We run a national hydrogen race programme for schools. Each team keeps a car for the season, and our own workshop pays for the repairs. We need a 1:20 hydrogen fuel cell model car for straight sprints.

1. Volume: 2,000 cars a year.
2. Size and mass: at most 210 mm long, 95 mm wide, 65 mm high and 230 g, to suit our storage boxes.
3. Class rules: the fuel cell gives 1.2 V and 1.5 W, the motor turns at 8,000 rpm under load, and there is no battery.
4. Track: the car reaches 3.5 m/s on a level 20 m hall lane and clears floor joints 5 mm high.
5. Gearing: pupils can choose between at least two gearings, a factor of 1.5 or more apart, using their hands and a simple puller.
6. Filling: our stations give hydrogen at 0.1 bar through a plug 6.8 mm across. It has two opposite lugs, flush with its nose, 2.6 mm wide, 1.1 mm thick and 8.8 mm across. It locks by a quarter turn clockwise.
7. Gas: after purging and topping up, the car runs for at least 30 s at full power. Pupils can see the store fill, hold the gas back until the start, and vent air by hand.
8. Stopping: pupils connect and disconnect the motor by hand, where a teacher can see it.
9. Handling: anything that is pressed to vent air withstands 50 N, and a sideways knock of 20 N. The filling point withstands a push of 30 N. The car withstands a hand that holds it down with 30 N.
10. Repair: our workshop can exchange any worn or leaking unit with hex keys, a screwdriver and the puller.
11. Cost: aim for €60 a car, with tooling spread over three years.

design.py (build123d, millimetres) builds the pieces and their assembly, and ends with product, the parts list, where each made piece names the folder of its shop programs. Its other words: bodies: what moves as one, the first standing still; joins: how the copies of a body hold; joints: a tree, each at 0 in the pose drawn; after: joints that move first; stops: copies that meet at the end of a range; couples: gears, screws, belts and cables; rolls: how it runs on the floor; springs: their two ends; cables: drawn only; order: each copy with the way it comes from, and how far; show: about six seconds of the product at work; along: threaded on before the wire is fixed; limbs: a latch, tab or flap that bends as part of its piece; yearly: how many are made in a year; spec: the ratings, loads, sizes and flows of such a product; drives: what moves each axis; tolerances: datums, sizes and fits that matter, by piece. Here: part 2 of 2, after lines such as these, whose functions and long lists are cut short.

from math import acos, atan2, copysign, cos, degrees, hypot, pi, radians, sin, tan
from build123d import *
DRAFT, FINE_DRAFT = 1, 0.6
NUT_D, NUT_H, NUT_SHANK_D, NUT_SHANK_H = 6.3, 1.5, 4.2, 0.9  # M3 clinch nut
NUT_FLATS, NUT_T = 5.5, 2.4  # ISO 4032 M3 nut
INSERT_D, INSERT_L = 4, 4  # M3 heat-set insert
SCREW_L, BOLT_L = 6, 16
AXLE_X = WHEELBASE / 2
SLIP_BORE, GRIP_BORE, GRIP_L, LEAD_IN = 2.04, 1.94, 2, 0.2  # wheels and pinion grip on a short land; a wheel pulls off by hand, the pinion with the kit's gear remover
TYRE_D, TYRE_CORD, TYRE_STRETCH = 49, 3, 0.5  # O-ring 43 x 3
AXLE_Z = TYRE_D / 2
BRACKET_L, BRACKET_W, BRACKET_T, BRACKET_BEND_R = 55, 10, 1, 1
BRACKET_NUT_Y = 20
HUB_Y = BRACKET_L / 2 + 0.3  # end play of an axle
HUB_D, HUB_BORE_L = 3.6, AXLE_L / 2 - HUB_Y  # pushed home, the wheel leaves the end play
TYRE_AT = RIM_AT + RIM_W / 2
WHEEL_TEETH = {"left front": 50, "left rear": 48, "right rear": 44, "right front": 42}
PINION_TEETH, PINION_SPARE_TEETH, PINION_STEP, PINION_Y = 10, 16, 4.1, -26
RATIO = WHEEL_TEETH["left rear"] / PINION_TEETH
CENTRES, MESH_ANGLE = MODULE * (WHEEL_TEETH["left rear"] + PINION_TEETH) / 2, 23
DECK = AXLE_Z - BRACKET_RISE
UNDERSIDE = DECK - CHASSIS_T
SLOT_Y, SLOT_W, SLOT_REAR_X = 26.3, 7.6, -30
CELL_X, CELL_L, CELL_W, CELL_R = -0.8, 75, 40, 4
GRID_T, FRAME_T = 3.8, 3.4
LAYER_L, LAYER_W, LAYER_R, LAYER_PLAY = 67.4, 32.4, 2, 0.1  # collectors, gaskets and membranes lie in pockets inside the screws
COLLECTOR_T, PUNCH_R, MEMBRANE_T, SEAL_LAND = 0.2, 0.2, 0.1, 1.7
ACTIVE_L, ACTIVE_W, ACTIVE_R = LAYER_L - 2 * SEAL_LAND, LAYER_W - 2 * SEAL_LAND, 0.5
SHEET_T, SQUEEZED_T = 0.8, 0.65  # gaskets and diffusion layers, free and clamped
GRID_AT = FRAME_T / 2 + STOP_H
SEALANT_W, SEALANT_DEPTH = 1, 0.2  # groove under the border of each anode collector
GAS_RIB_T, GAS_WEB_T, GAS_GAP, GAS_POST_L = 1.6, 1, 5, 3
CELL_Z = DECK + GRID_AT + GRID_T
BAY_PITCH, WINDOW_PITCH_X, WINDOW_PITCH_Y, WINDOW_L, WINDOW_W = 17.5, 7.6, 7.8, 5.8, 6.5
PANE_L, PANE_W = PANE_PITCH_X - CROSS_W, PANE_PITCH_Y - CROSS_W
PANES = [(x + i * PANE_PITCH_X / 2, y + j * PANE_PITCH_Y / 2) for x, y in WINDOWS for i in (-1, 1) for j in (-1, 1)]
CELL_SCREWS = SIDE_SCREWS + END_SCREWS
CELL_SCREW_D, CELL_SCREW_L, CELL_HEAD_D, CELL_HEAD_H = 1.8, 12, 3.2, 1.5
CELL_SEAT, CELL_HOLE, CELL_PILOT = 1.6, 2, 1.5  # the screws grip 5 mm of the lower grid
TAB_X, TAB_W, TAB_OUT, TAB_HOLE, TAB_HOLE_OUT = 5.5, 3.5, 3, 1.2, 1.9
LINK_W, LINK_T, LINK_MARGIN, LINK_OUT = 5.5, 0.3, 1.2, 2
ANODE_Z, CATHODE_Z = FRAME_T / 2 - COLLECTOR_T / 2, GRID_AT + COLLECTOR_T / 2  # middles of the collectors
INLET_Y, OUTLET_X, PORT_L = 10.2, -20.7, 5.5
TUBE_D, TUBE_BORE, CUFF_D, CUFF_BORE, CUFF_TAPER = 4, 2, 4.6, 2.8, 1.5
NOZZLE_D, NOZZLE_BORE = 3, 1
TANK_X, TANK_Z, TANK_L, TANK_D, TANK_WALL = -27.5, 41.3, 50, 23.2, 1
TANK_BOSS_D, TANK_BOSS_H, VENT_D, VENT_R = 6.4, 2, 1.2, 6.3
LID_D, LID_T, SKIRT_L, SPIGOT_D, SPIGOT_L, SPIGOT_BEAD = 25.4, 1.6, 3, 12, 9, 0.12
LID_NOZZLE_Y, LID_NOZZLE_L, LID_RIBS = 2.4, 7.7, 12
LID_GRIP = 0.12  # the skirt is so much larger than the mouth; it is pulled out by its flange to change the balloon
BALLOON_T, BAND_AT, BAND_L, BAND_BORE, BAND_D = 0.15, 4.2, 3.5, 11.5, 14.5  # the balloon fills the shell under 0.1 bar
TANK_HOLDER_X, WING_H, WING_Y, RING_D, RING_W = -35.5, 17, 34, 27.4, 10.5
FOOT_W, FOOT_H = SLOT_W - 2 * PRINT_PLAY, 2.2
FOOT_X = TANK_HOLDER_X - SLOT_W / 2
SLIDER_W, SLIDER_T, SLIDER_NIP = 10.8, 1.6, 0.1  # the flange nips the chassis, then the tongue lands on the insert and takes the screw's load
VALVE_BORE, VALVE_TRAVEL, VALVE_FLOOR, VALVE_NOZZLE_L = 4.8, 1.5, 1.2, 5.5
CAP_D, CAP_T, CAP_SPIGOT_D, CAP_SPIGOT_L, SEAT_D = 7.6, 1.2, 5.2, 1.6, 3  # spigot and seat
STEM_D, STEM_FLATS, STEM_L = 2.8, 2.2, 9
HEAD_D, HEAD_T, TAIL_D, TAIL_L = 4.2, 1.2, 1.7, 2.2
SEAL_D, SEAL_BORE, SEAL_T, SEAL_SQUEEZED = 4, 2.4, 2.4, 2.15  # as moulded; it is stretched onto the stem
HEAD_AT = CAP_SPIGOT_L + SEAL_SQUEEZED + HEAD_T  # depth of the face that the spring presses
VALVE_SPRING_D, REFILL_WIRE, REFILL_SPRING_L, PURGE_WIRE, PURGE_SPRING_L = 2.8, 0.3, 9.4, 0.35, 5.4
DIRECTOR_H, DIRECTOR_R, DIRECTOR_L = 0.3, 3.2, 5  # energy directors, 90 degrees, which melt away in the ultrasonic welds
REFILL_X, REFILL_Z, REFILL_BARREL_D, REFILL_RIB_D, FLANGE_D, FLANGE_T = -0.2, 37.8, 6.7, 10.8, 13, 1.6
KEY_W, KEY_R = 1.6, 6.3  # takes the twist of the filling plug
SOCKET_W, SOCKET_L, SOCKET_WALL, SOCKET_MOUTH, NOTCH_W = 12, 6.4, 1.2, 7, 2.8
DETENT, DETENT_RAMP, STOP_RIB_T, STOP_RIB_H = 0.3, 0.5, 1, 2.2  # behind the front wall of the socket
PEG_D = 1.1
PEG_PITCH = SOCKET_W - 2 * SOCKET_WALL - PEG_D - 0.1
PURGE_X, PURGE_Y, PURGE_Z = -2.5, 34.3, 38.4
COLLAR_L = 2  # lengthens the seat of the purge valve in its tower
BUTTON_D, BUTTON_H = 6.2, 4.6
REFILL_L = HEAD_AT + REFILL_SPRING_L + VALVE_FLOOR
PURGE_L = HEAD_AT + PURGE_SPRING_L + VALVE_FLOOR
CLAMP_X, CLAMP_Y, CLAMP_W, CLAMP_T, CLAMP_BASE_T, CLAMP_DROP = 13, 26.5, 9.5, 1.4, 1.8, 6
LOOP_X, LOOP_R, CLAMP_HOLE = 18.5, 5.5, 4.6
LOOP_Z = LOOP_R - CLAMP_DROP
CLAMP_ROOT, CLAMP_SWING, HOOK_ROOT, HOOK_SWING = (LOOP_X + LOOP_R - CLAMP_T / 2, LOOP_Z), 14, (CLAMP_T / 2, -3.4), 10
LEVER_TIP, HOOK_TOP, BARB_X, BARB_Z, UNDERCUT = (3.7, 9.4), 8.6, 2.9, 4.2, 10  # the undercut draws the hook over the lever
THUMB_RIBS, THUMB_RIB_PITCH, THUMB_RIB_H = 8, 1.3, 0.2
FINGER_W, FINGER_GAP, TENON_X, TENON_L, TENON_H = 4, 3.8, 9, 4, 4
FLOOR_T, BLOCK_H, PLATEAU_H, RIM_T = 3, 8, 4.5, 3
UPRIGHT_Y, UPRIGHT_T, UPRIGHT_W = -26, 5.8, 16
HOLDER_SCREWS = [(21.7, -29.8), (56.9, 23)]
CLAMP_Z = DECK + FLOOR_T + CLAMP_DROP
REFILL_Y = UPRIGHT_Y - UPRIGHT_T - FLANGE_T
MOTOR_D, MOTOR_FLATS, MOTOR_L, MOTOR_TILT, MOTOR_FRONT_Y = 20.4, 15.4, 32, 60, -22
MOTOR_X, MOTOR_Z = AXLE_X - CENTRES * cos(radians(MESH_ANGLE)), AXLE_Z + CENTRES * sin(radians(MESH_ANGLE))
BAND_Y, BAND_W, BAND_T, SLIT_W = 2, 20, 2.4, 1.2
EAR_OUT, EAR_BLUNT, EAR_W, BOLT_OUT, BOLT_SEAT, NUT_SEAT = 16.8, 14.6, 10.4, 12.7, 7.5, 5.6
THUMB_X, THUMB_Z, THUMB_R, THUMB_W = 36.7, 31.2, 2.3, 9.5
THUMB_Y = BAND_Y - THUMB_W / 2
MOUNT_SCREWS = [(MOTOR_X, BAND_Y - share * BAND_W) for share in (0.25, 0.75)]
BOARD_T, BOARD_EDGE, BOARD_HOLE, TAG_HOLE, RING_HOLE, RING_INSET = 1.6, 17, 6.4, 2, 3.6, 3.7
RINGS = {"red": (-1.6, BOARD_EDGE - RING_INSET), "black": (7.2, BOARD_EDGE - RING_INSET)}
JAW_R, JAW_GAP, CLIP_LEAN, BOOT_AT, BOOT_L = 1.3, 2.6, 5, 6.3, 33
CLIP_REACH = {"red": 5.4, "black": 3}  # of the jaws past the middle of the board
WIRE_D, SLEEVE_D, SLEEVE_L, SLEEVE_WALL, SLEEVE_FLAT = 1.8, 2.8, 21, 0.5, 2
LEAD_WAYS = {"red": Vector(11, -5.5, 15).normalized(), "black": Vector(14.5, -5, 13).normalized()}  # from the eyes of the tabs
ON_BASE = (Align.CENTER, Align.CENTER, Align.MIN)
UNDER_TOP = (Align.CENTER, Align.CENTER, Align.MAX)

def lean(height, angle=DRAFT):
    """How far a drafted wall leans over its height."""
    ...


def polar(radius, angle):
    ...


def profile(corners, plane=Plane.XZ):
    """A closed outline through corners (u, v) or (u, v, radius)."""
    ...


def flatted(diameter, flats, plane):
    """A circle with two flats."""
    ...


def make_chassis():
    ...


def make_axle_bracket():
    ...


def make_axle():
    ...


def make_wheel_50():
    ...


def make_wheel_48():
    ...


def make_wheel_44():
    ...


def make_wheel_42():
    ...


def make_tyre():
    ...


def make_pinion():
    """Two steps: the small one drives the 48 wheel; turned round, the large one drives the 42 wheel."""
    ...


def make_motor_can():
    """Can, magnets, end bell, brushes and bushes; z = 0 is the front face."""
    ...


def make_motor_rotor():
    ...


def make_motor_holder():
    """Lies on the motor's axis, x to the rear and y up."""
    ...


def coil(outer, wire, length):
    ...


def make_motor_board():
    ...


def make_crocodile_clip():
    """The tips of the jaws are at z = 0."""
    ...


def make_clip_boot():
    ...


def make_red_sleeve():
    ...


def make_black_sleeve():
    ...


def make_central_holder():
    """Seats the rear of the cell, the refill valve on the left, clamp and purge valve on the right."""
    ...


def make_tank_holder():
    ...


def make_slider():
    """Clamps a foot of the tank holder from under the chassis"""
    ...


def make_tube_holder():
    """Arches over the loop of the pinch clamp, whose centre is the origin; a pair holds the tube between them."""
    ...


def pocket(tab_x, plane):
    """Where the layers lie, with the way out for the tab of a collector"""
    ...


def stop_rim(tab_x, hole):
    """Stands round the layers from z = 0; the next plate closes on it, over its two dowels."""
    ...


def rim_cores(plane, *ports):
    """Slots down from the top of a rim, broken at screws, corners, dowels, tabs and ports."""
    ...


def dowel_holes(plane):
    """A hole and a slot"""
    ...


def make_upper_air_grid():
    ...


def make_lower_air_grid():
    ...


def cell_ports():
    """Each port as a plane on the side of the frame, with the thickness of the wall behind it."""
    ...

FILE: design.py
def make_hydrogen_frame():
    """The gas goes from side to side between the ribs, forward on the left of the divider, and back on its right to the outlet."""
    step, rib_h, floor = BAY_PITCH / 2, FRAME_T - 2 * COLLECTOR_T, FRAME_T / 2 - COLLECTOR_T
    with BuildPart() as frame:
        with BuildSketch():
            RectangleRounded(CELL_L, CELL_W, CELL_R)
        extrude(amount=FRAME_T / 2, both=True)
        extrude(pocket(-TAB_X, Plane.XY.offset(floor)), COLLECTOR_T, mode=Mode.SUBTRACT)
        extrude(pocket(TAB_X, Plane.XY.offset(-floor)), -COLLECTOR_T, mode=Mode.SUBTRACT)
        with BuildSketch(Plane.XY.offset(floor - SEALANT_DEPTH), Plane.XY.offset(-floor)) as groove:  # for the sealant
            RectangleRounded(LAYER_L + 2 * LAYER_PLAY, LAYER_W + 2 * LAYER_PLAY, LAYER_R + LAYER_PLAY)
            add(offset(groove.sketch_local, -SEALANT_W, mode=Mode.PRIVATE), mode=Mode.SUBTRACT)
        extrude(amount=SEALANT_DEPTH, mode=Mode.SUBTRACT)
        with BuildSketch():  # the chamber, less the ribs that back the collectors
            RectangleRounded(ACTIVE_L, ACTIVE_W, ACTIVE_R)
            with Locations((3 * step, 0)):
                Rectangle(GAS_RIB_T, ACTIVE_W - 2 * GAS_GAP, mode=Mode.SUBTRACT)
            with Locations(*[(k * step, -GAS_GAP if k % 2 else GAS_GAP) for k in range(-2, 3)]):
                Rectangle(GAS_RIB_T, ACTIVE_W, mode=Mode.SUBTRACT)
            with Locations((-2.5 * step, 0)):  # divider
                Rectangle(step + GAS_RIB_T, GAS_RIB_T, mode=Mode.SUBTRACT)
            with Locations((-3 * step, 0)), GridLocations(0, 2 * WINDOW_PITCH_Y, 1, 2):
                Rectangle(GAS_RIB_T, GAS_POST_L, mode=Mode.SUBTRACT)
        extrude(amount=rib_h / 2, both=True, mode=Mode.SUBTRACT)
        with GridLocations(step, 0, 7, 1):  # thin webs tie the ribs across their gaps
            Box(GAS_RIB_T, ACTIVE_W + 1, GAS_WEB_T)
        add(Pos(0, 0, FRAME_T / 2) * stop_rim(-TAB_X, CELL_HOLE))
        add(rim_cores(Plane.XY.offset(GRID_AT), *[port.origin for port, _ in cell_ports()]), mode=Mode.SUBTRACT)
        add(dowel_holes(Plane.XY.offset(-FRAME_T / 2)), mode=Mode.SUBTRACT)
        with Locations(*CELL_SCREWS):
            Cylinder(CELL_HOLE / 2, FRAME_T, mode=Mode.SUBTRACT)
        for port, wall in cell_ports():
            with Locations(port.offset(-0.5)):
                Cone(NOZZLE_D / 2 + lean(PORT_L), NOZZLE_D / 2, PORT_L + 0.5, align=ON_BASE)
            with Locations(port.offset(-wall - 0.2)):
                Cone(NOZZLE_BORE / 2, NOZZLE_BORE / 2 + lean(wall + PORT_L, FINE_DRAFT), wall + PORT_L + 0.2, align=ON_BASE, mode=Mode.SUBTRACT)
    return frame.part


def opening(x, y):
    """Under a pane of the grid: x, y, length, width. The outer ones stop at the border, on which the gasket seals."""
    less_l, less_w = max(abs(x) + (PANE_L - ACTIVE_L) / 2, 0), max(abs(y) + (PANE_W - ACTIVE_W) / 2, 0)
    return x - copysign(less_l / 2, x), y - copysign(less_w / 2, y), PANE_L - less_l, PANE_W - less_w


OPENINGS = [opening(x, y) for x, y in PANES]
COLLECTOR_CORNERS = [(LAYER_L / 2, -LAYER_W / 2, LAYER_R), (LAYER_L / 2, LAYER_W / 2, LAYER_R), (-LAYER_L / 2, LAYER_W / 2, LAYER_R), (-LAYER_L / 2, -LAYER_W / 2, LAYER_R),
                     (TAB_X - TAB_W / 2, -LAYER_W / 2, 0.15), (TAB_X - TAB_W / 2, -CELL_W / 2 - TAB_OUT, 0.8), (TAB_X + TAB_W / 2, -CELL_W / 2 - TAB_OUT, 0.8), (TAB_X + TAB_W / 2, -LAYER_W / 2, 0.15)]
TAB_EYE = (TAB_X, -CELL_W / 2 - TAB_HOLE_OUT)


def make_collector():
    with BuildPart() as collector:
        with BuildSketch(Plane.XY.offset(-COLLECTOR_T / 2)):
            add(profile(COLLECTOR_CORNERS, Plane.XY))
            with Locations(TAB_EYE):
                Circle(TAB_HOLE / 2, mode=Mode.SUBTRACT)
            for size in {row[2:] for row in OPENINGS}:
                with Locations(*[row[:2] for row in OPENINGS if row[2:] == size]):
                    RectangleRounded(*size, PUNCH_R, mode=Mode.SUBTRACT)
        extrude(amount=COLLECTOR_T)
    return collector.part


LINK_PITCH = ANODE_Z + CATHODE_Z
LINK_H, LINK_SLOT = LINK_PITCH + 2 * LINK_MARGIN, (TAB_W + 0.2, COLLECTOR_T + 0.2)


def make_series_link():
    """Joins the upper anode to the lower cathode."""
    with BuildPart() as link:
        with BuildSketch():
            RectangleRounded(LINK_W, LINK_H, 0.8)
            with GridLocations(0, LINK_PITCH, 1, 2):
                SlotOverall(LINK_SLOT[0] + 0.2, LINK_SLOT[1], mode=Mode.SUBTRACT)
        extrude(amount=LINK_T)
    return link.part


def cell_sheet(thickness, window):
    with BuildPart() as sheet:
        with BuildSketch():
            RectangleRounded(LAYER_L, LAYER_W, LAYER_R)
            if window:
                RectangleRounded(ACTIVE_L, ACTIVE_W, ACTIVE_R, mode=Mode.SUBTRACT)
        extrude(amount=thickness)
    return sheet.part


def make_gasket():
    return cell_sheet(SHEET_T, window=True)


def make_membrane():
    return cell_sheet(MEMBRANE_T, window=False)


DIFFUSION_L, DIFFUSION_W = ACTIVE_L - 0.6, ACTIVE_W - 0.6  # leaves the gasket room to spread


def make_diffusion_layer():
    with BuildPart() as layer:
        with BuildSketch():
            RectangleRounded(DIFFUSION_L, DIFFUSION_W, 1)
        extrude(amount=SHEET_T)
    return layer.part


# ---------------------------------------------------------------- tank


def make_tank_shell():
    mouth, end = TANK_D / 2, TANK_D / 2 - lean(TANK_L, FINE_DRAFT)
    boss, top, wall = TANK_BOSS_D / 2, TANK_L + TANK_BOSS_H, TANK_WALL
    with BuildPart() as shell:
        section = [(mouth, 0), (end, TANK_L, 2.2), (boss + 0.1, TANK_L), (boss, top, 0.8), (0, top), (0, top - wall), (boss - wall, top - wall), (boss - wall + 0.1, TANK_L - wall),
                   (end - wall, TANK_L - wall, 2.2 - wall), (mouth - wall, SKIRT_L), (mouth - wall, 0.3), (mouth - wall + LEAD_IN, 0)]
        revolve(profile(section), Axis.Z)
        with Locations((0, 0, TANK_L)), PolarLocations(VENT_R, 2):
            Hole(VENT_D / 2, 2 * wall)
    return shell.part


def make_tank_lid():
    skirt, spigot, wall = (TANK_D + LID_GRIP) / 2 - TANK_WALL, SPIGOT_D / 2, 1.1
    spigot_root = spigot + lean(SPIGOT_L, FINE_DRAFT)
    with BuildPart() as lid:
        section = [(0, -LID_T), (LID_D / 2 - 0.05, -LID_T, 0.5), (LID_D / 2, 0), (skirt, 0), (skirt, SKIRT_L - 0.4), (skirt - 0.3, SKIRT_L), (skirt - wall, SKIRT_L), (skirt - wall - 0.05, 0),
                   (spigot_root, 0), (spigot, SPIGOT_L - 1.2), (spigot + SPIGOT_BEAD, SPIGOT_L - 0.7), (spigot - 0.3, SPIGOT_L), (spigot - wall, SPIGOT_L), (spigot - wall - lean(SPIGOT_L, FINE_DRAFT), 0), (0, 0)]
        revolve(profile(section), Axis.Z)
        with PolarLocations((skirt + spigot - wall) / 2, LID_RIBS):
            Box(skirt - spigot, wall, 1.5, align=ON_BASE)
        with GridLocations(0, 2 * LID_NOZZLE_Y, 1, 2):
            with Locations((0, 0, -LID_T)):
                Cone(NOZZLE_D / 2, NOZZLE_D / 2 + lean(LID_NOZZLE_L), LID_NOZZLE_L, align=UNDER_TOP)
            Cone(NOZZLE_BORE / 2, NOZZLE_BORE / 2 + lean(LID_T + LID_NOZZLE_L, FINE_DRAFT), LID_T + LID_NOZZLE_L, align=UNDER_TOP, mode=Mode.SUBTRACT)
    return lid.part


def make_balloon():
    """Slack, its neck stretched over the spigot of the lid."""
    neck = SPIGOT_D / 2
    inside = [(neck, SPIGOT_L), (4.9, 14), (4.9, 19), (6.3, 27), (5.8, 33), (3.2, 37.8), (0, 39.2)]
    outside = [(r + BALLOON_T, z) for r, z in inside[:-2]] + [(3.2 + 0.7 * BALLOON_T, 37.8 + 0.8 * BALLOON_T), (0, 39.2 + BALLOON_T)]
    with BuildPart() as balloon:
        with BuildSketch(Plane.XZ):
            with BuildLine():
                Spline(*inside, tangents=[(0, 1), (-1, 0)])
                Spline(*outside, tangents=[(0, 1), (-1, 0)])
                Polyline(inside[0], (neck, SKIRT_L), (neck + BALLOON_T, SKIRT_L), outside[0])
                Line(inside[-1], outside[-1])
            make_face()
            with Locations((neck + 0.8, SKIRT_L + 0.2)):  # rolled rim
                Circle(0.75)
        revolve(axis=Axis.Z)
    return balloon.part


def make_balloon_band():
    return coil(BAND_D, (BAND_D - BAND_BORE) / 2, BAND_L)


# ---------------------------------------------------------------- valves and clamp


def director(at, way):
    """The section of an energy director on the face z = 0."""
    return [(at + DIRECTOR_H, 0), (at, way * DIRECTOR_H), (at - DIRECTOR_H, 0)]


def valve_barrel(diameter, length, collar=0):
    """Barrel with its nozzle; z = 0 is its mouth."""
    floor, stop, tip = length - VALVE_FLOOR, HEAD_AT + VALVE_TRAVEL, length + VALVE_NOZZLE_L
    mouth, bore, guide = CAP_SPIGOT_D / 2, VALVE_BORE / 2, VALVE_SPRING_D / 2 + 0.15
    end = [(diameter / 2 - lean(length + collar, FINE_DRAFT), -length - collar, 0.4), *([(CUFF_D / 2 + 0.3, -length - collar), (CUFF_D / 2 + 0.25, -length)] if collar else [])]
    with BuildPart() as barrel:
        section = [(bore, -CAP_SPIGOT_L), (mouth, 0.2 - CAP_SPIGOT_L), (mouth, 0), (diameter / 2, 0), *end, (NOZZLE_D / 2 + lean(VALVE_NOZZLE_L), -length), (NOZZLE_D / 2, -tip), (NOZZLE_BORE / 2, -tip),
                   (NOZZLE_BORE / 2 + lean(tip - floor, FINE_DRAFT), -floor), (guide, -floor), (guide + lean(floor - stop, FINE_DRAFT), -stop), (bore - lean(stop - CAP_SPIGOT_L, FINE_DRAFT), -stop)]
        revolve(profile(section), Axis.Z)
        with BuildSketch(Plane.XY.offset(-stop)):  # gas passes the head by these grooves when it is on its stop
            SlotOverall(VALVE_BORE - 0.2, 1.4)
        extrude(amount=floor - stop, dir=(0, 0, -1), taper=FINE_DRAFT, mode=Mode.SUBTRACT)
    return barrel.part


def make_refill_valve_body():
    rib_l = REFILL_L - FLANGE_T
    with BuildPart() as body:
        with BuildSketch(Plane.XY.offset(-FLANGE_T)):  # four ribs centre it in the upright
            for angle in (45, -45):
                Rectangle(REFILL_RIB_D + 1, 1.3, rotation=angle)
        extrude(amount=rib_l - 0.4, dir=(0, 0, -1), taper=FINE_DRAFT)
        with Locations((0, 0, -FLANGE_T)):
            Cone(REFILL_RIB_D / 2 - lean(rib_l, FINE_DRAFT), REFILL_RIB_D / 2, rib_l, align=UNDER_TOP, mode=Mode.INTERSECT)
        with BuildSketch(Plane.XY.offset(-FLANGE_T)):  # key in the slit of the upright
            Rectangle(KEY_W, KEY_R, align=(Align.CENTER, Align.MAX))
        extrude(amount=UPRIGHT_T, dir=(0, 0, -1), taper=FINE_DRAFT)
        Cylinder(FLANGE_D / 2, FLANGE_T, align=UNDER_TOP)
        Cylinder(VALVE_BORE / 2 + 0.3, REFILL_L, align=UNDER_TOP, mode=Mode.SUBTRACT)
        add(valve_barrel(REFILL_BARREL_D, REFILL_L))
        with GridLocations(PEG_PITCH, PEG_PITCH, 2, 2):  # pegs in the corners of the socket locate it
            Cylinder(PEG_D / 2, 1, align=ON_BASE)
        ridge = (SOCKET_W - SOCKET_WALL) / 2
        with PolarLocations(0, 4):  # a director under each wall of the socket
            add(extrude(profile(director(ridge, 1)), DIRECTOR_L / 2, both=True, mode=Mode.PRIVATE))
    return body.part


def make_refill_socket():
    """Bayonet for the filling plug: its lugs pass the notches, turn a quarter clockwise up to two ribs, and the poppet's spring seats them in a detent."""
    inside, back, lug = SOCKET_W - 2 * SOCKET_WALL, SOCKET_L - SOCKET_WALL - DETENT, NOTCH_W / 2
    with BuildPart() as socket:
        with BuildSketch():
            RectangleRounded(SOCKET_W, SOCKET_W, 1)
        extrude(amount=SOCKET_L, taper=DRAFT)
        with BuildSketch():
            RectangleRounded(inside, inside, 0.5)
        extrude(amount=back, taper=DRAFT, mode=Mode.SUBTRACT)
        detent = [(-lug - DETENT_RAMP, back), (lug + DETENT_RAMP, back), (lug, back + DETENT), (-lug, back + DETENT)]
        extrude(profile(detent, Plane.YZ), inside / 2 - 0.2, both=True, mode=Mode.SUBTRACT)
        with BuildSketch(Plane.XY.offset(back + DETENT)), PolarLocations(0, 2):  # one pair ends the turn, the other bars the wrong way
            with Locations((SOCKET_MOUTH / 2, -lug)):
                Rectangle(inside / 2 - SOCKET_MOUTH / 2 + 0.2, STOP_RIB_T, align=(Align.MIN, Align.MAX))
            with Locations((lug, -SOCKET_MOUTH / 2)):
                Rectangle(STOP_RIB_T, inside / 2 - SOCKET_MOUTH / 2 + 0.2, align=(Align.MIN, Align.MAX))
        extrude(amount=-STOP_RIB_H - DETENT)
        with BuildSketch(Plane.XY.offset(back)):
            Circle(SOCKET_MOUTH / 2)
            Rectangle(NOTCH_W, inside - 0.6)
        extrude(amount=SOCKET_L - back, mode=Mode.SUBTRACT)
        with BuildSketch():  # index rib on top
            with Locations((0, SOCKET_W / 2 + 0.3)):
                Rectangle(2.4, 1.6)
        extrude(amount=SOCKET_L, taper=DRAFT)
    return socket.part


def make_purge_valve_body():
    return valve_barrel(CAP_D, PURGE_L, COLLAR_L)


def make_valve_cap():
    """Its inner end is the seat."""
    spigot = CAP_SPIGOT_D / 2 - 0.04
    with BuildPart() as cap:
        section = [(SEAT_D / 2, CAP_T), (CAP_D / 2, CAP_T, 0.2), (CAP_D / 2, 0), *director(DIRECTOR_R, -1), (spigot, 0), (spigot - lean(CAP_SPIGOT_L, FINE_DRAFT), 0.2 - CAP_SPIGOT_L), (spigot - 0.2, -CAP_SPIGOT_L), (SEAT_D / 2, -CAP_SPIGOT_L)]
        revolve(profile(section), Axis.Z)
    return cap.part


def make_valve_stem():
    """z = 0 is the face that carries the seal."""
    with BuildPart() as stem:
        section = [(0, STEM_L), (STEM_D / 2 - 0.3, STEM_L), (STEM_D / 2, STEM_L - 0.3), (STEM_D / 2, 0), (HEAD_D / 2, 0), (HEAD_D / 2, -HEAD_T), (TAIL_D / 2, -HEAD_T), (TAIL_D / 2 - 0.1, -HEAD_T - TAIL_L), (0, -HEAD_T - TAIL_L)]
        revolve(profile(section), Axis.Z)
        with Locations((0, 0, SEAL_T + 0.1)), GridLocations(0, STEM_FLATS + STEM_D, 1, 2):  # gas passes the seat along these flats
            Box(2 * STEM_D, STEM_D, STEM_L, align=ON_BASE, mode=Mode.SUBTRACT)
    return stem.part


def make_valve_seal():
    return coil(SEAL_D, (SEAL_D - SEAL_BORE) / 2, SEAL_T)


def make_refill_spring():
    return coil(VALVE_SPRING_D, REFILL_WIRE, REFILL_SPRING_L)


def make_purge_spring():
    return coil(VALVE_SPRING_D, PURGE_WIRE, PURGE_SPRING_L)


STEM_AT = CAP_SPIGOT_L + SEAL_SQUEEZED
BUTTON_AT = CAP_T + VALVE_TRAVEL + 0.5  # stays clear of the cap, so that the gas gets out
BUTTON_BORE_L = STEM_L - STEM_AT - BUTTON_AT


def make_purge_button():
    with BuildPart() as button:
        top = BUTTON_D / 2 - lean(BUTTON_H)
        revolve(profile([(0, 0), (BUTTON_D / 2, 0), (top, BUTTON_H, 0.6), (1.4, BUTTON_H), (1.3, BUTTON_H - 1.2), (0, BUTTON_H - 1.2)]), Axis.Z)
        extrude(flatted(STEM_D + 0.1, STEM_FLATS + 0.1, Plane.XY), BUTTON_BORE_L, mode=Mode.SUBTRACT)
    return button.part


def clamp_holes():
    """The way of the tube: a hole in the hook and a slot in the loop, both run out far beyond the clamp."""
    with BuildPart() as hole:
        with Locations((CLAMP_T + 0.5, 0, 0)):
            Cone(CLAMP_HOLE / 2, CLAMP_HOLE / 2 + lean(20), 20, rotation=(0, -90, 0), align=ON_BASE)
    with BuildPart() as slot:
        with BuildSketch(Plane.YZ.offset(LOOP_X)):
            with Locations((0.6, 0)):
                SlotCenterToCenter(1.2, CLAMP_HOLE)
        extrude(amount=LOOP_R + 18, taper=-DRAFT)
    return [hole.part, slot.part]


def make_pinch_clamp():
    """x runs along the tube and y is up. Pressed down, the lever clicks under the hook; the jaws then squeeze the tube's 2 mm of wall to 1.5 or less."""
    base, wall, top, grip = -CLAMP_DROP, CLAMP_T, LOOP_Z + LOOP_R, TUBE_D / 2 - 0.1
    floor, tip = base + CLAMP_BASE_T, Vector(LEVER_TIP)
    nose = tip + Vector(polar(wall, -CLAMP_SWING - UNDERCUT))  # shut, the tip lies flat under the barb
    back = (Vector(LOOP_X, top) - nose).normalized()
    ribs = [nose + back * (k + share) * THUMB_RIB_PITCH + Vector(-back.Y, back.X) * rise for k in range(THUMB_RIBS) for share, rise in ((0.4, 0), (0.7, THUMB_RIB_H), (1, 0))]
    with BuildPart() as clamp:
        with BuildSketch():
            with BuildLine():
                lever = [(LOOP_X, top), *reversed(ribs), nose, tip, tip + (0.1, -1.2), (10.7, grip), (11.5, grip), (14.5, top - 0.6), (LOOP_X, top - wall)]
                hook = [(LOOP_X, base + wall), (16.5, floor), (13.6, floor), (11.3, -grip), (10.3, -grip), (8, floor), (wall + 0.6, floor), (wall, floor + 0.6), (wall, BARB_Z + lean(BARB_X - wall, UNDERCUT)),
                        (BARB_X, BARB_Z), (BARB_X, BARB_Z + 1), (0.9, HOOK_TOP), (0, HOOK_TOP), (0, base + 1), (1, base), (LOOP_X, base)]
                Polyline(*lever)
                Polyline(*hook)
                for radius in (LOOP_R, LOOP_R - wall):
                    CenterArc((LOOP_X, LOOP_Z), radius, -90, 180)
            make_face()
        extrude(amount=CLAMP_W / 2, taper=FINE_DRAFT)
        hollow = [(8, 6.4, 0.3), (11.1, 3.6, 0.3), (12.9, 5.1, 0.3)]  # cores the jaw from each side
        extrude(profile(hollow, Plane.XY.offset(CLAMP_W / 2)), (CLAMP_W - wall) / 2, dir=(0, 0, -1), taper=DRAFT, mode=Mode.SUBTRACT)
        mirror(about=Plane.XY)
        add(clamp_holes(), mode=Mode.SUBTRACT)
    return clamp.part


# ---------------------------------------------------------------- tubes

LID_TIP_X = TANK_X + LID_T + LID_NOZZLE_L
FILL_TIP, FEED_TIP = Vector(LID_TIP_X, LID_NOZZLE_Y, TANK_Z), Vector(LID_TIP_X, -LID_NOZZLE_Y, TANK_Z)
REFILL_TIP = Vector(REFILL_X, REFILL_Y + REFILL_L + VALVE_NOZZLE_L, REFILL_Z)
PURGE_TIP = Vector(PURGE_X, PURGE_Y, PURGE_Z - PURGE_L - VALVE_NOZZLE_L)
INLET_TIP = Vector(CELL_X + CELL_L / 2 + PORT_L, INLET_Y, CELL_Z)
OUTLET_TIP = Vector(CELL_X + OUTLET_X, CELL_W / 2 + PORT_L, CELL_Z)
REARWARD, RIGHTWARD, UPWARD = Vector(1, 0, 0), Vector(0, 1, 0), Vector(0, 0, 1)
CUFF_L = 5.2


def tube(stations):
    """Silicone tube through stations (point, heading); each end is stretched over a nozzle."""
    stations = [(Vector(point), Vector(heading).normalized()) for point, heading in stations]
    cuff = [(TUBE_BORE / 2, 0), (TUBE_D / 2, 0), (CUFF_D / 2, CUFF_TAPER), (CUFF_D / 2, CUFF_TAPER + CUFF_L), (CUFF_BORE / 2, CUFF_TAPER + CUFF_L), (CUFF_BORE / 2, CUFF_TAPER)]
    ends = [Plane(stations[0][0], z_dir=-stations[0][1]), Plane(stations[-1][0], z_dir=stations[-1][1])]
    with BuildPart() as hose:
        for (start, leaving), (end, arriving) in zip(stations, stations[1:]):
            handle = 0.38 * (end - start).length
            with BuildLine() as path:
                Bezier(start, start + leaving * handle, end - arriving * handle, end)
            with BuildSketch(Plane(start, z_dir=leaving)):
                Circle(TUBE_D / 2)
                Circle(TUBE_BORE / 2, mode=Mode.SUBTRACT)
            sweep(path=path.line)
        for end in ends:
            revolve(profile(cuff, Plane(end.origin, x_dir=end.x_dir, z_dir=-end.y_dir)), Axis(end.origin, end.z_dir))
    return hose.part


def make_fill_tube():
    return tube([(FILL_TIP + REARWARD * CUFF_TAPER, REARWARD), ((-7, -1.6, 40.8), (1, -0.8, -0.2)), (REFILL_TIP + RIGHTWARD * CUFF_TAPER, -RIGHTWARD)])


def make_feed_tube():
    end, turn_r = INLET_TIP + REARWARD * CUFF_TAPER, (CLAMP_Y - INLET_Y) / 2
    return tube([(FEED_TIP + REARWARD * CUFF_TAPER, REARWARD), ((-7.6, -3.3, 36.7), (0.75, 0.2, -0.65)), ((-1.2, 14, 29.7), (0, 1, -0.18)), ((4, 25.7, 24.3), (0.8, 0.3, -0.5)),
                 ((CLAMP_X, CLAMP_Y, CLAMP_Z), REARWARD), ((end.X, CLAMP_Y, CLAMP_Z), REARWARD), ((end.X + turn_r, INLET_Y + turn_r, (CLAMP_Z + CELL_Z) / 2), (0, -1, -0.15)), (end, -REARWARD)])


def make_purge_tube():
    end = PURGE_TIP - UPWARD * CUFF_TAPER
    bend_r = end.Z - DECK - TUBE_D / 2 - 0.2
    return tube([(OUTLET_TIP + RIGHTWARD * CUFF_TAPER, RIGHTWARD), ((-17.3, 33, 16.6), (0.8, 0.45, -0.4)), (end - (REARWARD + UPWARD) * bend_r, REARWARD), (end, UPWARD)])


# ---------------------------------------------------------------- standard parts


def screw(diameter, length, head_d, head_h, cross):
    with BuildPart() as part:
        tip, rim = 0.12 * diameter, 0.4 * head_h if cross else 0.25
        with BuildSketch(Plane.XZ):
            with BuildLine():
                Polyline((0.25 * head_d, head_h), (0, head_h), (0, -length), (diameter / 2 - tip, -length), (diameter / 2, tip - length), (diameter / 2, 0), (head_d / 2, 0), (head_d / 2, rim))
                RadiusArc((head_d / 2, rim), (0.25 * head_d, head_h), -0.42 * head_d)
            make_face()
        revolve(axis=Axis.Z)
        with BuildSketch(Plane.XY.offset(head_h)):
            if cross:
                for angle in (0, 90):
                    Rectangle(0.55 * head_d, 0.13 * head_d, rotation=angle)
            else:
                RegularPolygon(1, 6, major_radius=False)
        extrude(amount=-0.65 * head_h, mode=Mode.SUBTRACT)
    return part.part


def make_chassis_screw():
    return screw(3, SCREW_L, 5.7, 1.65, cross=False)


def make_clamp_bolt():
    return screw(3, BOLT_L, 5.6, 2.4, cross=True)


def make_cell_screw():
    return screw(CELL_SCREW_D, CELL_SCREW_L, CELL_HEAD_D, CELL_HEAD_H, cross=True)


def make_clamp_nut():
    with BuildPart() as nut:
        with BuildSketch():
            RegularPolygon(NUT_FLATS / 2, 6, major_radius=False)
            Circle(1.5, mode=Mode.SUBTRACT)
        extrude(amount=NUT_T)
    return nut.part


def make_round_nut():
    with BuildPart() as nut:
        Cylinder(NUT_D / 2, NUT_H, align=ON_BASE)
        Cylinder(NUT_SHANK_D / 2, NUT_SHANK_H, align=UNDER_TOP)
        Hole(1.5)
    return nut.part


def make_insert():
    with BuildPart() as insert:
        Cylinder(INSERT_D / 2, INSERT_L, align=UNDER_TOP)
        Hole(1.5)
    return insert.part


# ---------------------------------------------------------------- places

TO_LEFT, TO_RIGHT, OVER = Rot(90, 0, 0), Rot(-90, 0, 0), Rot(0, 180, 0)
CELL = Pos(CELL_X, 0, CELL_Z)
TANK = Pos(TANK_X, 0, TANK_Z) * Rot(0, -90, 0)
REFILL = Pos(REFILL_X, REFILL_Y, REFILL_Z) * TO_LEFT
PURGE = Pos(PURGE_X, PURGE_Y, PURGE_Z)
CLAMP = Pos(CLAMP_X, CLAMP_Y, CLAMP_Z) * TO_LEFT
MOTOR = Pos(MOTOR_X, MOTOR_FRONT_Y, MOTOR_Z) * TO_LEFT * Rot(0, 0, MOTOR_TILT)

ROTOR = Pos(MOTOR_X, MOTOR_FRONT_Y, MOTOR_Z) * TO_LEFT * Rot(0, 0, -MESH_ANGLE)
BOARD = MOTOR * Pos(0, 0, -MOTOR_L - BOARD_T)
BOLT = MOTOR * Pos(BOLT_OUT, 0, MOTOR_FRONT_Y - BAND_Y + BAND_W / 2) * TO_RIGHT
MESH_PHASE = 180 - MESH_ANGLE + 180 / WHEEL_TEETH["left rear"]
AXLES = {"front": Pos(-AXLE_X, 0, AXLE_Z) * TO_LEFT * Rot(0, 0, -30), "rear": Pos(AXLE_X, 0, AXLE_Z) * TO_LEFT * Rot(0, 0, MESH_PHASE)}
WHEELS = {f"{side} {end}": place * Rot(turn, 0, 0) * Pos(0, 0, HUB_Y) for end, place in AXLES.items() for side, turn in (("left", 0), ("right", 180))}
BRACKET_SCREWS = [(i * AXLE_X, j * BRACKET_NUT_Y) for i in (-1, 1) for j in (-1, 1)]
JAW_SEAT = ((RING_HOLE / 2) ** 2 - JAW_R ** 2) ** 0.5  # where a jaw bears in the hole of a ring pad
CLIPS = {colour: BOARD * Pos(u, (n + JAW_SEAT + BOARD_EDGE) / 2, BOARD_T / 2) * Rot(0, 0, 90) * Rot(0, CLIP_LEAN, 0) * Pos(0, 0, -CLIP_REACH[colour]) for colour, (u, n) in RINGS.items()}
TERMINALS = {"red": Vector(CELL_X + TAB_EYE[0], TAB_EYE[1], CELL_Z + CATHODE_Z), "black": Vector(CELL_X + TAB_EYE[0], TAB_EYE[1], CELL_Z - ANODE_Z)}

if __name__ == "__main__":
    chassis_screw, round_nut, collector, tyre = make_chassis_screw(), make_round_nut(), make_collector(), make_tyre()
    gasket, diffusion_layer, membrane, cell_screw = make_gasket(), make_diffusion_layer(), make_membrane(), make_cell_screw()
    bracket, axle, slider, insert, tube_holder = make_axle_bracket(), make_axle(), make_slider(), make_insert(), make_tube_holder()
    cap, stem, seal = make_valve_cap(), make_valve_stem(), make_valve_seal()
    clip, boot = make_crocodile_clip(), make_clip_boot()
    halves = [CELL * OVER, CELL]
    on_membrane = FRAME_T / 2 + SQUEEZED_T
    layers = [CELL * OVER * Pos(0, 0, on_membrane + MEMBRANE_T), CELL * OVER * Pos(0, 0, on_membrane - SHEET_T), CELL * Pos(0, 0, on_membrane - SHEET_T), CELL * Pos(0, 0, on_membrane + MEMBRANE_T)]
    assembly = Compound(children=[
        Pos(0, 0, UNDERSIDE) * make_chassis(),  # Chassis-1
        *[Pos(side * AXLE_X, 0, DECK) * bracket for side in (-1, 1)],  # Axle bracket
        *[Pos(x, y, DECK + BRACKET_T) * round_nut for x, y in BRACKET_SCREWS],  # Round nut
        *[Pos(x, y, DECK + FLOOR_T - NUT_H) * round_nut for x, y in HOLDER_SCREWS],  # Round nut
        *[Pos(x, y, UNDERSIDE) * OVER * chassis_screw for x, y in BRACKET_SCREWS + HOLDER_SCREWS],  # Chassis screw
        *[Pos(FOOT_X, side * SLOT_Y, UNDERSIDE - SLIDER_T) * OVER * chassis_screw for side in (-1, 1)],  # Chassis screw
        *[Pos(x, y, UNDERSIDE) * OVER * chassis_screw for x, y in MOUNT_SCREWS],  # Chassis screw
        *[place * axle for place in AXLES.values()],  # Axle
        WHEELS["left front"] * make_wheel_50(),  # Wheel 50-1
        WHEELS["right front"] * make_wheel_42(),  # Wheel 42-1
        WHEELS["left rear"] * make_wheel_48(),  # Wheel 48-1
        WHEELS["right rear"] * make_wheel_44(),  # Wheel 44-1
        *[place * Pos(0, 0, TYRE_AT) * tyre for place in WHEELS.values()],  # Tyre
        Pos(0, 0, DECK) * make_central_holder(),  # Central holder-1
        Pos(TANK_HOLDER_X, 0, DECK) * make_tank_holder(),  # Tank holder-1
        *[Pos(FOOT_X, side * SLOT_Y, DECK - FOOT_H) * OVER * insert for side in (-1, 1)],  # Insert
        *[Pos(x, y, DECK) * OVER * insert for x, y in MOUNT_SCREWS],  # Insert
        *[Pos(FOOT_X, side * SLOT_Y, UNDERSIDE - SLIDER_T) * slider for side in (-1, 1)],  # Slider
        *[CLAMP * Pos(LOOP_X, LOOP_Z, z) * tube_holder for z in (FINGER_GAP / 2, -FINGER_GAP / 2 - FINGER_W)],  # Tube holder
        CELL * OVER * Pos(0, 0, GRID_AT) * make_lower_air_grid(),  # Lower air grid-1
        CELL * make_hydrogen_frame(),  # Hydrogen frame-1
        CELL * Pos(0, 0, GRID_AT) * make_upper_air_grid(),  # Upper air grid-1
        CELL * Pos(0, 0, -CATHODE_Z) * OVER * collector,  # Collector-1
        CELL * Pos(0, 0, -ANODE_Z) * collector,  # Collector-2
        CELL * Pos(0, 0, ANODE_Z) * OVER * collector,  # Collector-3
        CELL * Pos(0, 0, CATHODE_Z) * collector,  # Collector-4
        *[place * gasket for place in layers],  # Gasket
        *[place * diffusion_layer for place in layers],  # Diffusion layer
        *[half * Pos(0, 0, on_membrane) * membrane for half in halves],  # Membrane
        *[CELL * Pos(x, y, GRID_AT + GRID_T - CELL_SEAT) * cell_screw for x, y in CELL_SCREWS],  # Cell screw
        CELL * Pos(-TAB_X, -CELL_W / 2 - LINK_OUT, (ANODE_Z - CATHODE_Z) / 2) * TO_LEFT * make_series_link(),  # Series link-1
        TANK * make_tank_shell(),  # Tank shell-1
        TANK * make_tank_lid(),  # Tank lid-1
        TANK * make_balloon(),  # Balloon-1
        TANK * Pos(0, 0, BAND_AT) * make_balloon_band(),  # Balloon band-1
        REFILL * make_refill_valve_body(),  # Refill valve body-1
        REFILL * make_refill_socket(),  # Refill socket-1
        REFILL * Pos(0, 0, -HEAD_AT - REFILL_SPRING_L) * make_refill_spring(),  # Refill spring-1
        PURGE * make_purge_valve_body(),  # Purge valve body-1
        PURGE * Pos(0, 0, BUTTON_AT) * make_purge_button(),  # Purge button-1
        PURGE * Pos(0, 0, -HEAD_AT - PURGE_SPRING_L) * make_purge_spring(),  # Purge spring-1
        *[valve * cap for valve in (REFILL, PURGE)],  # Valve cap
        *[valve * Pos(0, 0, -STEM_AT) * stem for valve in (REFILL, PURGE)],  # Valve stem
        *[valve * Pos(0, 0, -STEM_AT) * seal for valve in (REFILL, PURGE)],  # Valve seal
        CLAMP * make_pinch_clamp(),  # Pinch clamp-1
        Pos() * make_fill_tube(),  # Fill tube-1
        Pos() * make_feed_tube(),  # Feed tube-1
        Pos() * make_purge_tube(),  # Purge tube-1
        Pos(MOTOR_X, BAND_Y, MOTOR_Z) * TO_LEFT * make_motor_holder(),  # Motor holder-1
        BOLT * Pos(0, 0, BOLT_SEAT) * make_clamp_bolt(),  # Clamp bolt-1
        BOLT * Pos(0, 0, -NUT_SEAT - NUT_T) * make_clamp_nut(),  # Clamp nut-1
        MOTOR * make_motor_can(),  # Motor-1
        ROTOR * make_motor_rotor(),  # Motor rotor-1
        ROTOR * Pos(0, 0, MOTOR_FRONT_Y - PINION_Y) * make_pinion(),  # Pinion-1
        BOARD * make_motor_board(),  # Motor board-1
        *[place * clip for place in CLIPS.values()],  # Crocodile clip
        CLIPS["red"] * Pos(0, 0, BOOT_AT) * boot,  # Red boot-1
        CLIPS["black"] * Pos(0, 0, BOOT_AT) * boot,  # Black boot-1
        Pos(TERMINALS["red"]) * make_red_sleeve(),  # Red sleeve-1
        Pos(TERMINALS["black"]) * make_black_sleeve(),  # Black sleeve-1
    ])


def copies(name, first, last=None):
    return [f"{name}-{k}" for k in range(first, (last or first) + 1)]


def made(folder, material, finish, **more):
    return {"folder": folder, "material": material, "finish": finish, **more}


def held(at, either_way):
    return {"features": [{"at": list(at), "size": [-either_way, either_way]}]}


def put(names, way=None, travel=None, **more):
    names = [names] if isinstance(names, str) else names
    return {"put": names, **({"from": list(way), "travel": travel} if way is not None else {}), **more}


def lead(colour, over):
    """From the tab of a collector through its sleeve and over a top point into the tail of its clip."""
    way, tail = LEAD_WAYS[colour], Plane(CLIPS[colour])
    barrel, boot_end = tail.origin + tail.z_dir * 30, tail.origin + tail.z_dir * (BOOT_AT + BOOT_L)
    through = [["frame", TERMINALS[colour], way], ["frame", TERMINALS[colour] + way * SLEEVE_L, way], ["frame", *over], ["frame", boot_end, -tail.z_dir], ["frame", barrel, -tail.z_dir]]
    return {"d": WIRE_D, "finish": f"{colour} plastic", "through": through}


GREEN, CLEAR_GREEN, BLACK = "#8be04e plastic", "#00d428 clear", "black plastic"
MOTOR_RPM = 8000  # under load; estimated, as is the torque
MOTOR_NAME = f"brushed DC motor 180, 1.2 V 1.5 W, {MOTOR_RPM} rpm, 1 mNm"
CLIP_NAME = "crocodile clip 35 mm 5 A with PVC boot"
TUBE = {"bought": "silicone tube 2 x 4", "material": "silicone", "finish": "#eef6ff clear", "tube": TUBE_D}
SLEEVE = {"bought": "heat-shrink sleeve 4.8 x 25", "material": "TPE"}
UP, DOWN, FRONT, REAR, LEFT, RIGHT = (0, 0, 1), (0, 0, -1), (-1, 0, 0), (1, 0, 0), (0, -1, 0), (0, 1, 0)
BOLT_WAY = Plane(BOLT).z_dir
CELL_STACK = ["Lower air grid-1", "Collector-1", "Gasket-1", "Diffusion layer-1", "Membrane-1", "Gasket-2", "Diffusion layer-2", "@anodes",
              "Gasket-3", "Diffusion layer-3", "Membrane-2", "Gasket-4", "Diffusion layer-4", "Collector-4", "Upper air grid-1"]
WHEEL_NAMES = [f"Wheel {WHEEL_TEETH[place]}-1" for place in WHEELS]

product = {
    "name": "Hydrogen fuel cell model car",
    "yearly": 2000,
    "pieces": {
        "Chassis": made("chassis", "PETG", BLACK),
        "Central holder": made("central_holder", "PETG", GREEN),
        "Tank holder": made("tank_holder", "PETG", GREEN),
        "Motor holder": made("motor_holder", "PETG", GREEN),
        "Tube holder": made("tube_holder", "PETG", GREEN),
        "Slider": made("slider", "PETG", GREEN),
        "Axle bracket": made("axle_bracket", "stainless steel 304", "stainless steel"),
        "Axle": made("axle", "steel C45", "nickel"),
        **{f"Wheel {teeth}": made(f"wheel_{teeth}", "acetal (POM)", BLACK) for teeth in WHEEL_TEETH.values()},
        "Pinion": made("pinion", "PA6", BLACK),
        "Motor board": made("motor_board", "FR4", "green"),
        "Upper air grid": made("upper_air_grid", "PP-GF30", BLACK),
        "Lower air grid": made("lower_air_grid", "PP-GF30", BLACK),
        "Hydrogen frame": made("hydrogen_frame", "ABS", BLACK),
        "Collector": made("collector", "stainless steel 316", "gold"),
        "Series link": made("series_link", "brass C260", "brass"),
        "Gasket": made("gasket", "silicone", "black rubber"),
        "Tank shell": made("tank_shell", "PC", CLEAR_GREEN),
        "Tank lid": made("tank_lid", "PC", CLEAR_GREEN),
        "Balloon band": made("balloon_band", "silicone", "clear"),
        "Refill valve body": made("refill_valve_body", "PC", CLEAR_GREEN),
        "Refill socket": made("refill_socket", "PC", CLEAR_GREEN),
        "Purge valve body": made("purge_valve_body", "PC", CLEAR_GREEN),
        "Purge button": made("purge_button", "PC", CLEAR_GREEN),
        "Valve cap": made("valve_cap", "PC", CLEAR_GREEN),
        "Valve stem": made("valve_stem", "PBT-GF30", GREEN),
        "Valve seal": made("valve_seal", "rubber NBR", "black rubber"),
        "Refill spring": made("refill_spring", "stainless steel 304", "stainless steel"),
        "Purge spring": made("purge_spring", "stainless steel 304", "stainless steel"),
        "Pinch clamp": made("pinch_clamp", "acetal (POM)", "white plastic"),
        "Membrane": {"bought": "catalyst-coated proton exchange membrane, fuel cell 0.6 V 1.25 A", "material": "PTFE", "finish": BLACK, "grams": 0.6},
        "Diffusion layer": {"bought": f"gas diffusion layer, conductive wet-proofed carbon felt {SHEET_T} mm, cut to size", "material": "carbon felt", "finish": "black felt", "grams": 0.3},
        "Balloon": {"bought": f"latex balloon, 15 ml, wall {BALLOON_T} mm", "material": "rubber NR", "finish": "#12a383 rubber", "grams": 0.3},
        "Tyre": {"bought": f"ORING {TYRE_D - 2 * TYRE_CORD}x{TYRE_CORD}", "finish": "black rubber"},
        "Fill tube": TUBE, "Feed tube": TUBE, "Purge tube": TUBE,
        "Motor": {"bought": MOTOR_NAME, "material": "steel DC01", "finish": "blackened steel", "grams": 22},
        "Motor rotor": {"bought": MOTOR_NAME, "material": "steel C45", "finish": "steel", "grams": 10},
        "Crocodile clip": {"bought": CLIP_NAME, "material": "steel DC01", "finish": "nickel", "grams": 0.9},
        "Red boot": {"bought": CLIP_NAME, "material": "TPE", "finish": "#e8301c plastic"},
        "Black boot": {"bought": CLIP_NAME, "material": "TPE", "finish": BLACK},
        "Red sleeve": {**SLEEVE, "finish": "#e8301c plastic"},
        "Black sleeve": {**SLEEVE, "finish": BLACK},
        "Cell screw": {"bought": "thread-forming pan head screw 1.8 x 12, stainless A2", "material": "stainless steel 304", "finish": "stainless steel",
                       "threads": [{"male": True, "d": CELL_SCREW_D, "pitch": -0.8, "from": [0, 0, 0], "to": [0, 0, -CELL_SCREW_L]}]},
        "Chassis screw": {"bought": f"ISO7380 M3x{SCREW_L}", "finish": "zinc steel"},
        "Clamp bolt": {"bought": f"ISO7045 M3x{BOLT_L}"},
        "Clamp nut": {"bought": "ISO4032 M3"},
        "Round nut": {"bought": "CLINCH M3", "material": "hardened stainless steel", "finish": "stainless steel"},  # type SP, which clinches into stainless sheet
        "Insert": {"bought": f"INSERT M3x{INSERT_L}"},
    },
    "bodies": {
        "frame": ["Chassis-1"],
        "front wheels": ["Axle-1", *WHEEL_NAMES[:2], *copies("Tyre", 1, 2)],
        "rear wheels": ["Axle-2", *WHEEL_NAMES[2:], *copies("Tyre", 3, 4)],
        "rotor": ["Motor rotor-1", "Pinion-1"],
        "refill poppet": ["Valve stem-1", "Valve seal-1"],
        "purge poppet": ["Valve stem-2", "Valve seal-2", "Purge button-1"],
    },
    "joins": [
        *[[f"Round nut-{k + 1}", f"Axle bracket-{k // 2 + 1}", "press"] for k in range(4)],
        *[[nut, "Central holder-1", "press"] for nut in copies("Round nut", 5, 6)],  # drawn into their seats by the screws
        *[[f"Insert-{k + 1}", "Tank holder-1" if k < 2 else "Motor holder-1", "press"] for k in range(4)],  # set with heat
        *[[name, "Central holder-1", "press"] for name in [*copies("Tube holder", 1, 2), "Refill valve body-1", "Purge valve body-1"]],
        *[[wheel, f"Axle-{k // 2 + 1}", "press"] for k, wheel in enumerate(WHEEL_NAMES)],
        *[[f"Tyre-{k + 1}", wheel, "press"] for k, wheel in enumerate(WHEEL_NAMES)],  # stretched into the groove
        ["Pinion-1", "Motor rotor-1", "press"],
        ["Motor holder-1", "Motor-1", "clamp"],
        ["Motor board-1", "Motor-1", "solder"],
        *[[clip, "Motor board-1", "clamp"] for clip in copies("Crocodile clip", 1, 2)],
        *[["Series link-1", tab, "solder"] for tab in ("Collector-1", "Collector-3")],  # tin-bismuth, which melts at 138 C and spares the plates
        ["Red sleeve-1", "Collector-4", "press"],  # both are shrunk on
        ["Black sleeve-1", "Collector-2", "press"],
        *[[anode, "Hydrogen frame-1", "glue"] for anode in copies("Collector", 2, 3)],  # a closed bead of sealant under the border; the tab lies outside it
        ["Tank shell-1", "Tank holder-1", "press"],
        ["Tank lid-1", "Tank shell-1", "press"],
        ["Balloon-1", "Tank lid-1", "press"],  # neck and band are stretched over the bead of the spigot
        ["Balloon band-1", "Balloon-1", "press"],
        ["Valve cap-1", "Refill valve body-1", "weld"],  # ultrasonic, as are the next two; the directors are drawn as moulded
        ["Refill socket-1", "Refill valve body-1", "weld"],
        ["Valve cap-2", "Purge valve body-1", "weld"],
        ["Purge button-1", "Valve stem-2", "glue"],  # light-cured; the finger's force goes by the floor of the bore
        *[[f"Valve seal-{k}", f"Valve stem-{k}", "press"] for k in (1, 2)],  # seals and tubes are stretched on
        *[["Fill tube-1", end, "press"] for end in ("Tank lid-1", "Refill valve body-1")],
        *[["Feed tube-1", end, "press"] for end in ("Tank lid-1", "Hydrogen frame-1")],
        *[["Purge tube-1", end, "press"] for end in ("Hydrogen frame-1", "Purge valve body-1")],
    ],
    "joints": [
        {"name": "rear axle", "type": "hinge", "on": "frame", "moves": "rear wheels", "at": [AXLE_X, 0, AXLE_Z], "axis": LEFT},
        {"name": "front axle", "type": "hinge", "on": "frame", "moves": "front wheels", "at": [-AXLE_X, 0, AXLE_Z], "axis": LEFT},
        {"name": "motor shaft", "type": "hinge", "on": "frame", "moves": "rotor", "at": [MOTOR_X, MOTOR_FRONT_Y, MOTOR_Z], "axis": LEFT},
        {"name": "refill", "type": "slide", "on": "frame", "moves": "refill poppet", "at": REFILL.position, "axis": RIGHT, "range": [0, VALVE_TRAVEL]},  # pushed by the filling plug, which stays off the car
        {"name": "purge", "type": "slide", "on": "frame", "moves": "purge poppet", "at": PURGE.position, "axis": DOWN, "range": [0, VALVE_TRAVEL]},
    ],
    "limbs": [
        {"name": "hook", "of": "Pinch clamp-1", "box": [[-1, HOOK_ROOT[1], -CLAMP_W], [BARB_X + 0.05, 11, CLAMP_W]], "at": (CLAMP * Pos(*HOOK_ROOT)).position, "axis": LEFT, "range": [0, HOOK_SWING]},
        {"name": "pinch", "of": "Pinch clamp-1", "box": [[BARB_X + 0.1, CLAMP_ROOT[1], -CLAMP_W], [LOOP_X + LOOP_R + 1, 11, CLAMP_W]], "at": (CLAMP * Pos(*CLAMP_ROOT)).position, "axis": LEFT, "range": [0, CLAMP_SWING], "after": {"hook": HOOK_SWING}},
    ],
    "stops": [
        {"joint": "refill", "at": 0, "between": ["Valve seal-1", "Valve cap-1"]},
        {"joint": "refill", "at": VALVE_TRAVEL, "between": ["Valve stem-1", "Refill valve body-1"]},
        {"joint": "purge", "at": 0, "between": ["Valve seal-2", "Valve cap-2"]},
        {"joint": "purge", "at": VALVE_TRAVEL, "between": ["Valve stem-2", "Purge valve body-1"]},
    ],
    "couples": [{"follows": "motor shaft", "drive": "rear axle", "ratio": -RATIO, "between": ["Pinion-1", WHEEL_NAMES[2]]}],
    # Rated: 1 mN m through the gears at 90%. Peak: the cell gives the stalled motor 2.2 A at most.
    "drives": [{"joint": "rear axle", "by": ["Motor-1", "Motor rotor-1"], "rated": 0.0043, "peak": 0.0079, "speed": MOTOR_RPM * 6 / RATIO, "brake": False}],
    "rolls": {"along": FRONT, "wheels": [["front axle", "Tyre-1"], ["rear axle", "Tyre-3"]], "driven_by": "rear axle"},
    "springs": [
        {"copy": "Refill spring-1", "from": ["frame", REFILL.position + RIGHTWARD * (HEAD_AT + REFILL_SPRING_L)], "to": ["refill poppet", REFILL.position + RIGHTWARD * HEAD_AT]},
        {"copy": "Purge spring-1", "from": ["frame", PURGE.position - UPWARD * (HEAD_AT + PURGE_SPRING_L)], "to": ["purge poppet", PURGE.position - UPWARD * HEAD_AT]},
    ],
    # One rail: two cells in series give 1.2 V at 1.25 A (1.8 V idle). Plus runs from the upper cathode (Collector-4) by the red
    # lead, its clip and ring pad J1 to the motor, and back by pad J2, the black clip and lead to the lower anode (Collector-2). The series
    # link joins upper anode and lower cathode. Leads are 0.5 mm2, soldered to the clip and, before the cell is stacked, to the tab.
    # There is no driver, sensor, fuse or switch:
    # the cell gives under 4 A into a short, and a clip is taken off to stop.
    "cables": [lead("red", [(28, -30.7, 42), (1, -0.1, 0.05)]), lead("black", [(33.5, -33.5, 42.3), (1, -0.2, 0.55)])],
    "order": [
        put("Chassis-1"),
        *[step for k in (0, 1) for step in ({"group": f"bracket {k + 1}", "steps": [put(f"Axle bracket-{k + 1}"), put(copies("Round nut", 2 * k + 1, 2 * k + 2), UP, 20)]}, put(f"@bracket {k + 1}", UP, 20))],
        put("Central holder-1", UP, 30),
        put(copies("Round nut", 5, 6), UP, 40),
        put(copies("Chassis screw", 1, 6), DOWN, 10),
        {"group": "purge valve", "steps": [put("Purge valve body-1"), put("Purge spring-1", UP, 20), put("Valve stem-2", UP, 15), put("Valve seal-2", UP, 15), put("Valve cap-2", UP, 15), put("Purge button-1", UP, 10)]},
        {"group": "anodes", "steps": [put("Hydrogen frame-1"), put("Collector-2", DOWN, 10), put("Collector-3", UP, 10)]},
        # The purge tube is pushed onto cell and valve at the bench; both go in together, the tube down the slit of the tower
        {"group": "fuel cell", "steps": [put(CELL_STACK[0]), *[put(layer, UP, 20) for layer in CELL_STACK[1:]], put(copies("Cell screw", 1, 12), UP, 20), put("Series link-1", LEFT, 10),
                                         put(["Red sleeve-1", "Black sleeve-1"], LEFT, 10), put("Purge tube-1", RIGHT, 10), put("@purge valve", UP, 10)]},
        put("@fuel cell", UP, 45),
        {"group": "tank holder", "steps": [put("Tank holder-1"), put(copies("Insert", 1, 2), DOWN, 10)]},
        put("@tank holder", UP, 45),
        put(copies("Slider", 1, 2), DOWN, 10),
        put(copies("Chassis screw", 7, 8), DOWN, 10),
        {"group": "tank", "steps": [put("Tank lid-1"), put("Balloon-1", FRONT, 15), put("Balloon band-1", FRONT, 45), put("Tank shell-1", FRONT, 50)]},
        put("@tank", REAR, 50),
        {"group": "refill valve", "steps": [put("Refill valve body-1"), put("Refill spring-1", LEFT, 20), put("Valve stem-1", LEFT, 15), put("Valve seal-1", LEFT, 15), put("Valve cap-1", LEFT, 15), put("Refill socket-1", LEFT, 10)]},
        put("@refill valve", LEFT, 30),
        put("Pinch clamp-1", UP, 30),
        put(copies("Tube holder", 1, 2), UP, 30),
        # The feed tube is threaded through the clamp; it and the fill tube are bent and pushed on
        *[put(name, in_place="threaded") for name in ("Feed tube-1", "Fill tube-1")],
        {"group": "motor", "steps": [put(["Motor-1", "Motor rotor-1"]), put("Motor board-1", RIGHT, 10)]},
        {"group": "drive", "steps": [put("Motor holder-1"), put(copies("Insert", 3, 4), DOWN, 10), put("@motor", RIGHT, 45), put("Clamp nut-1", -BOLT_WAY, 12), put("Clamp bolt-1", BOLT_WAY, 25), put("Pinion-1", LEFT, 20)]},
        put("@drive", UP, 40),  # its heel is held against the rear bracket while the screws are tightened
        put(copies("Chassis screw", 9, 10), DOWN, 10),
        put(copies("Axle", 1, 2), RIGHT, 80),
        *[step for k, wheel in enumerate(WHEEL_NAMES) for way in [RIGHT if k % 2 else LEFT] for step in ({"group": f"wheel {k + 1}", "steps": [put(wheel), put(f"Tyre-{k + 1}", way, 10)]}, put(f"@wheel {k + 1}", way, 20))],
        put(["Crocodile clip-1", "Red boot-1"], Plane(CLIPS["red"]).z_dir, 45),
        put(["Crocodile clip-2", "Black boot-1"], Plane(CLIPS["black"]).z_dir, 45),
    ],
    # The light push fits are held closer than moulding usually is, so that none of them comes out loose
    "tolerances": {
        **{f"Wheel {teeth}": held((-GRIP_BORE / 2, 0, HUB_BORE_L - GRIP_L / 2), 0.032) for teeth in WHEEL_TEETH.values()},
        "Pinion": held((-GRIP_BORE / 2, 0, PINION_STEP), 0.032),
        "Tank shell": held((TANK_D / 2 - TANK_WALL, 0, SKIRT_L / 2), 0.066),
        "Tank lid": held(((TANK_D + LID_GRIP) / 2 - TANK_WALL, 0, SKIRT_L / 2), 0.066),
    },
    "show": [
        {"move": {"hook": HOOK_SWING}, "seconds": 0.4},
        {"move": {"pinch": CLAMP_SWING}, "seconds": 0.4},
        {"move": {"hook": 0, "refill": VALVE_TRAVEL}, "seconds": 0.4},  # clamp shut, the tank fills
        {"move": {"hook": HOOK_SWING, "refill": 0}, "seconds": 0.4},
        {"move": {"pinch": 0, "purge": VALVE_TRAVEL}, "seconds": 0.4},  # clamp open, the air is purged
        {"move": {"hook": 0, "purge": 0}, "seconds": 0.4},
        {"move": {"rear axle": 900}, "seconds": 3.6},
    ],
    "spec": {
        "size": [190, 82, 55], "grams": 175, "volts": 1.2, "watts": 1.5,
        "flows": [{"of": "hydrogen", "bar": 0.1, "in": REFILL.position - RIGHTWARD * (SOCKET_L - 2), "out": FILL_TIP - REARWARD * (LID_NOZZLE_L + LID_T + 3), "open": {"refill": VALVE_TRAVEL}, "shut": {"refill": 0}},
                  {"of": "hydrogen", "bar": 0.1, "in": FEED_TIP - REARWARD * (LID_NOZZLE_L + LID_T + 3), "out": PURGE.position + UPWARD * (CAP_T + 0.2) + REARWARD * 2, "open": {"purge": VALVE_TRAVEL}, "shut": {"purge": 0}}],
        "rpm": MOTOR_RPM,
        "loads": [{"on": "Purge button-1", "newtons": 50, "way": DOWN},  # a pupil's finger
                  {"on": "Refill socket-1", "newtons": 30, "way": RIGHT},  # the filling plug
                  {"on": "Purge button-1", "newtons": 20, "way": LEFT},  # a knock
                  {"on": "Motor holder-1", "newtons": 30, "way": DOWN, "at": [THUMB_X, THUMB_Y, THUMB_Z + THUMB_R]},
                  {"on": "Upper air grid-1", "newtons": 30, "way": DOWN}],  # a hand that holds the car down
    },
}
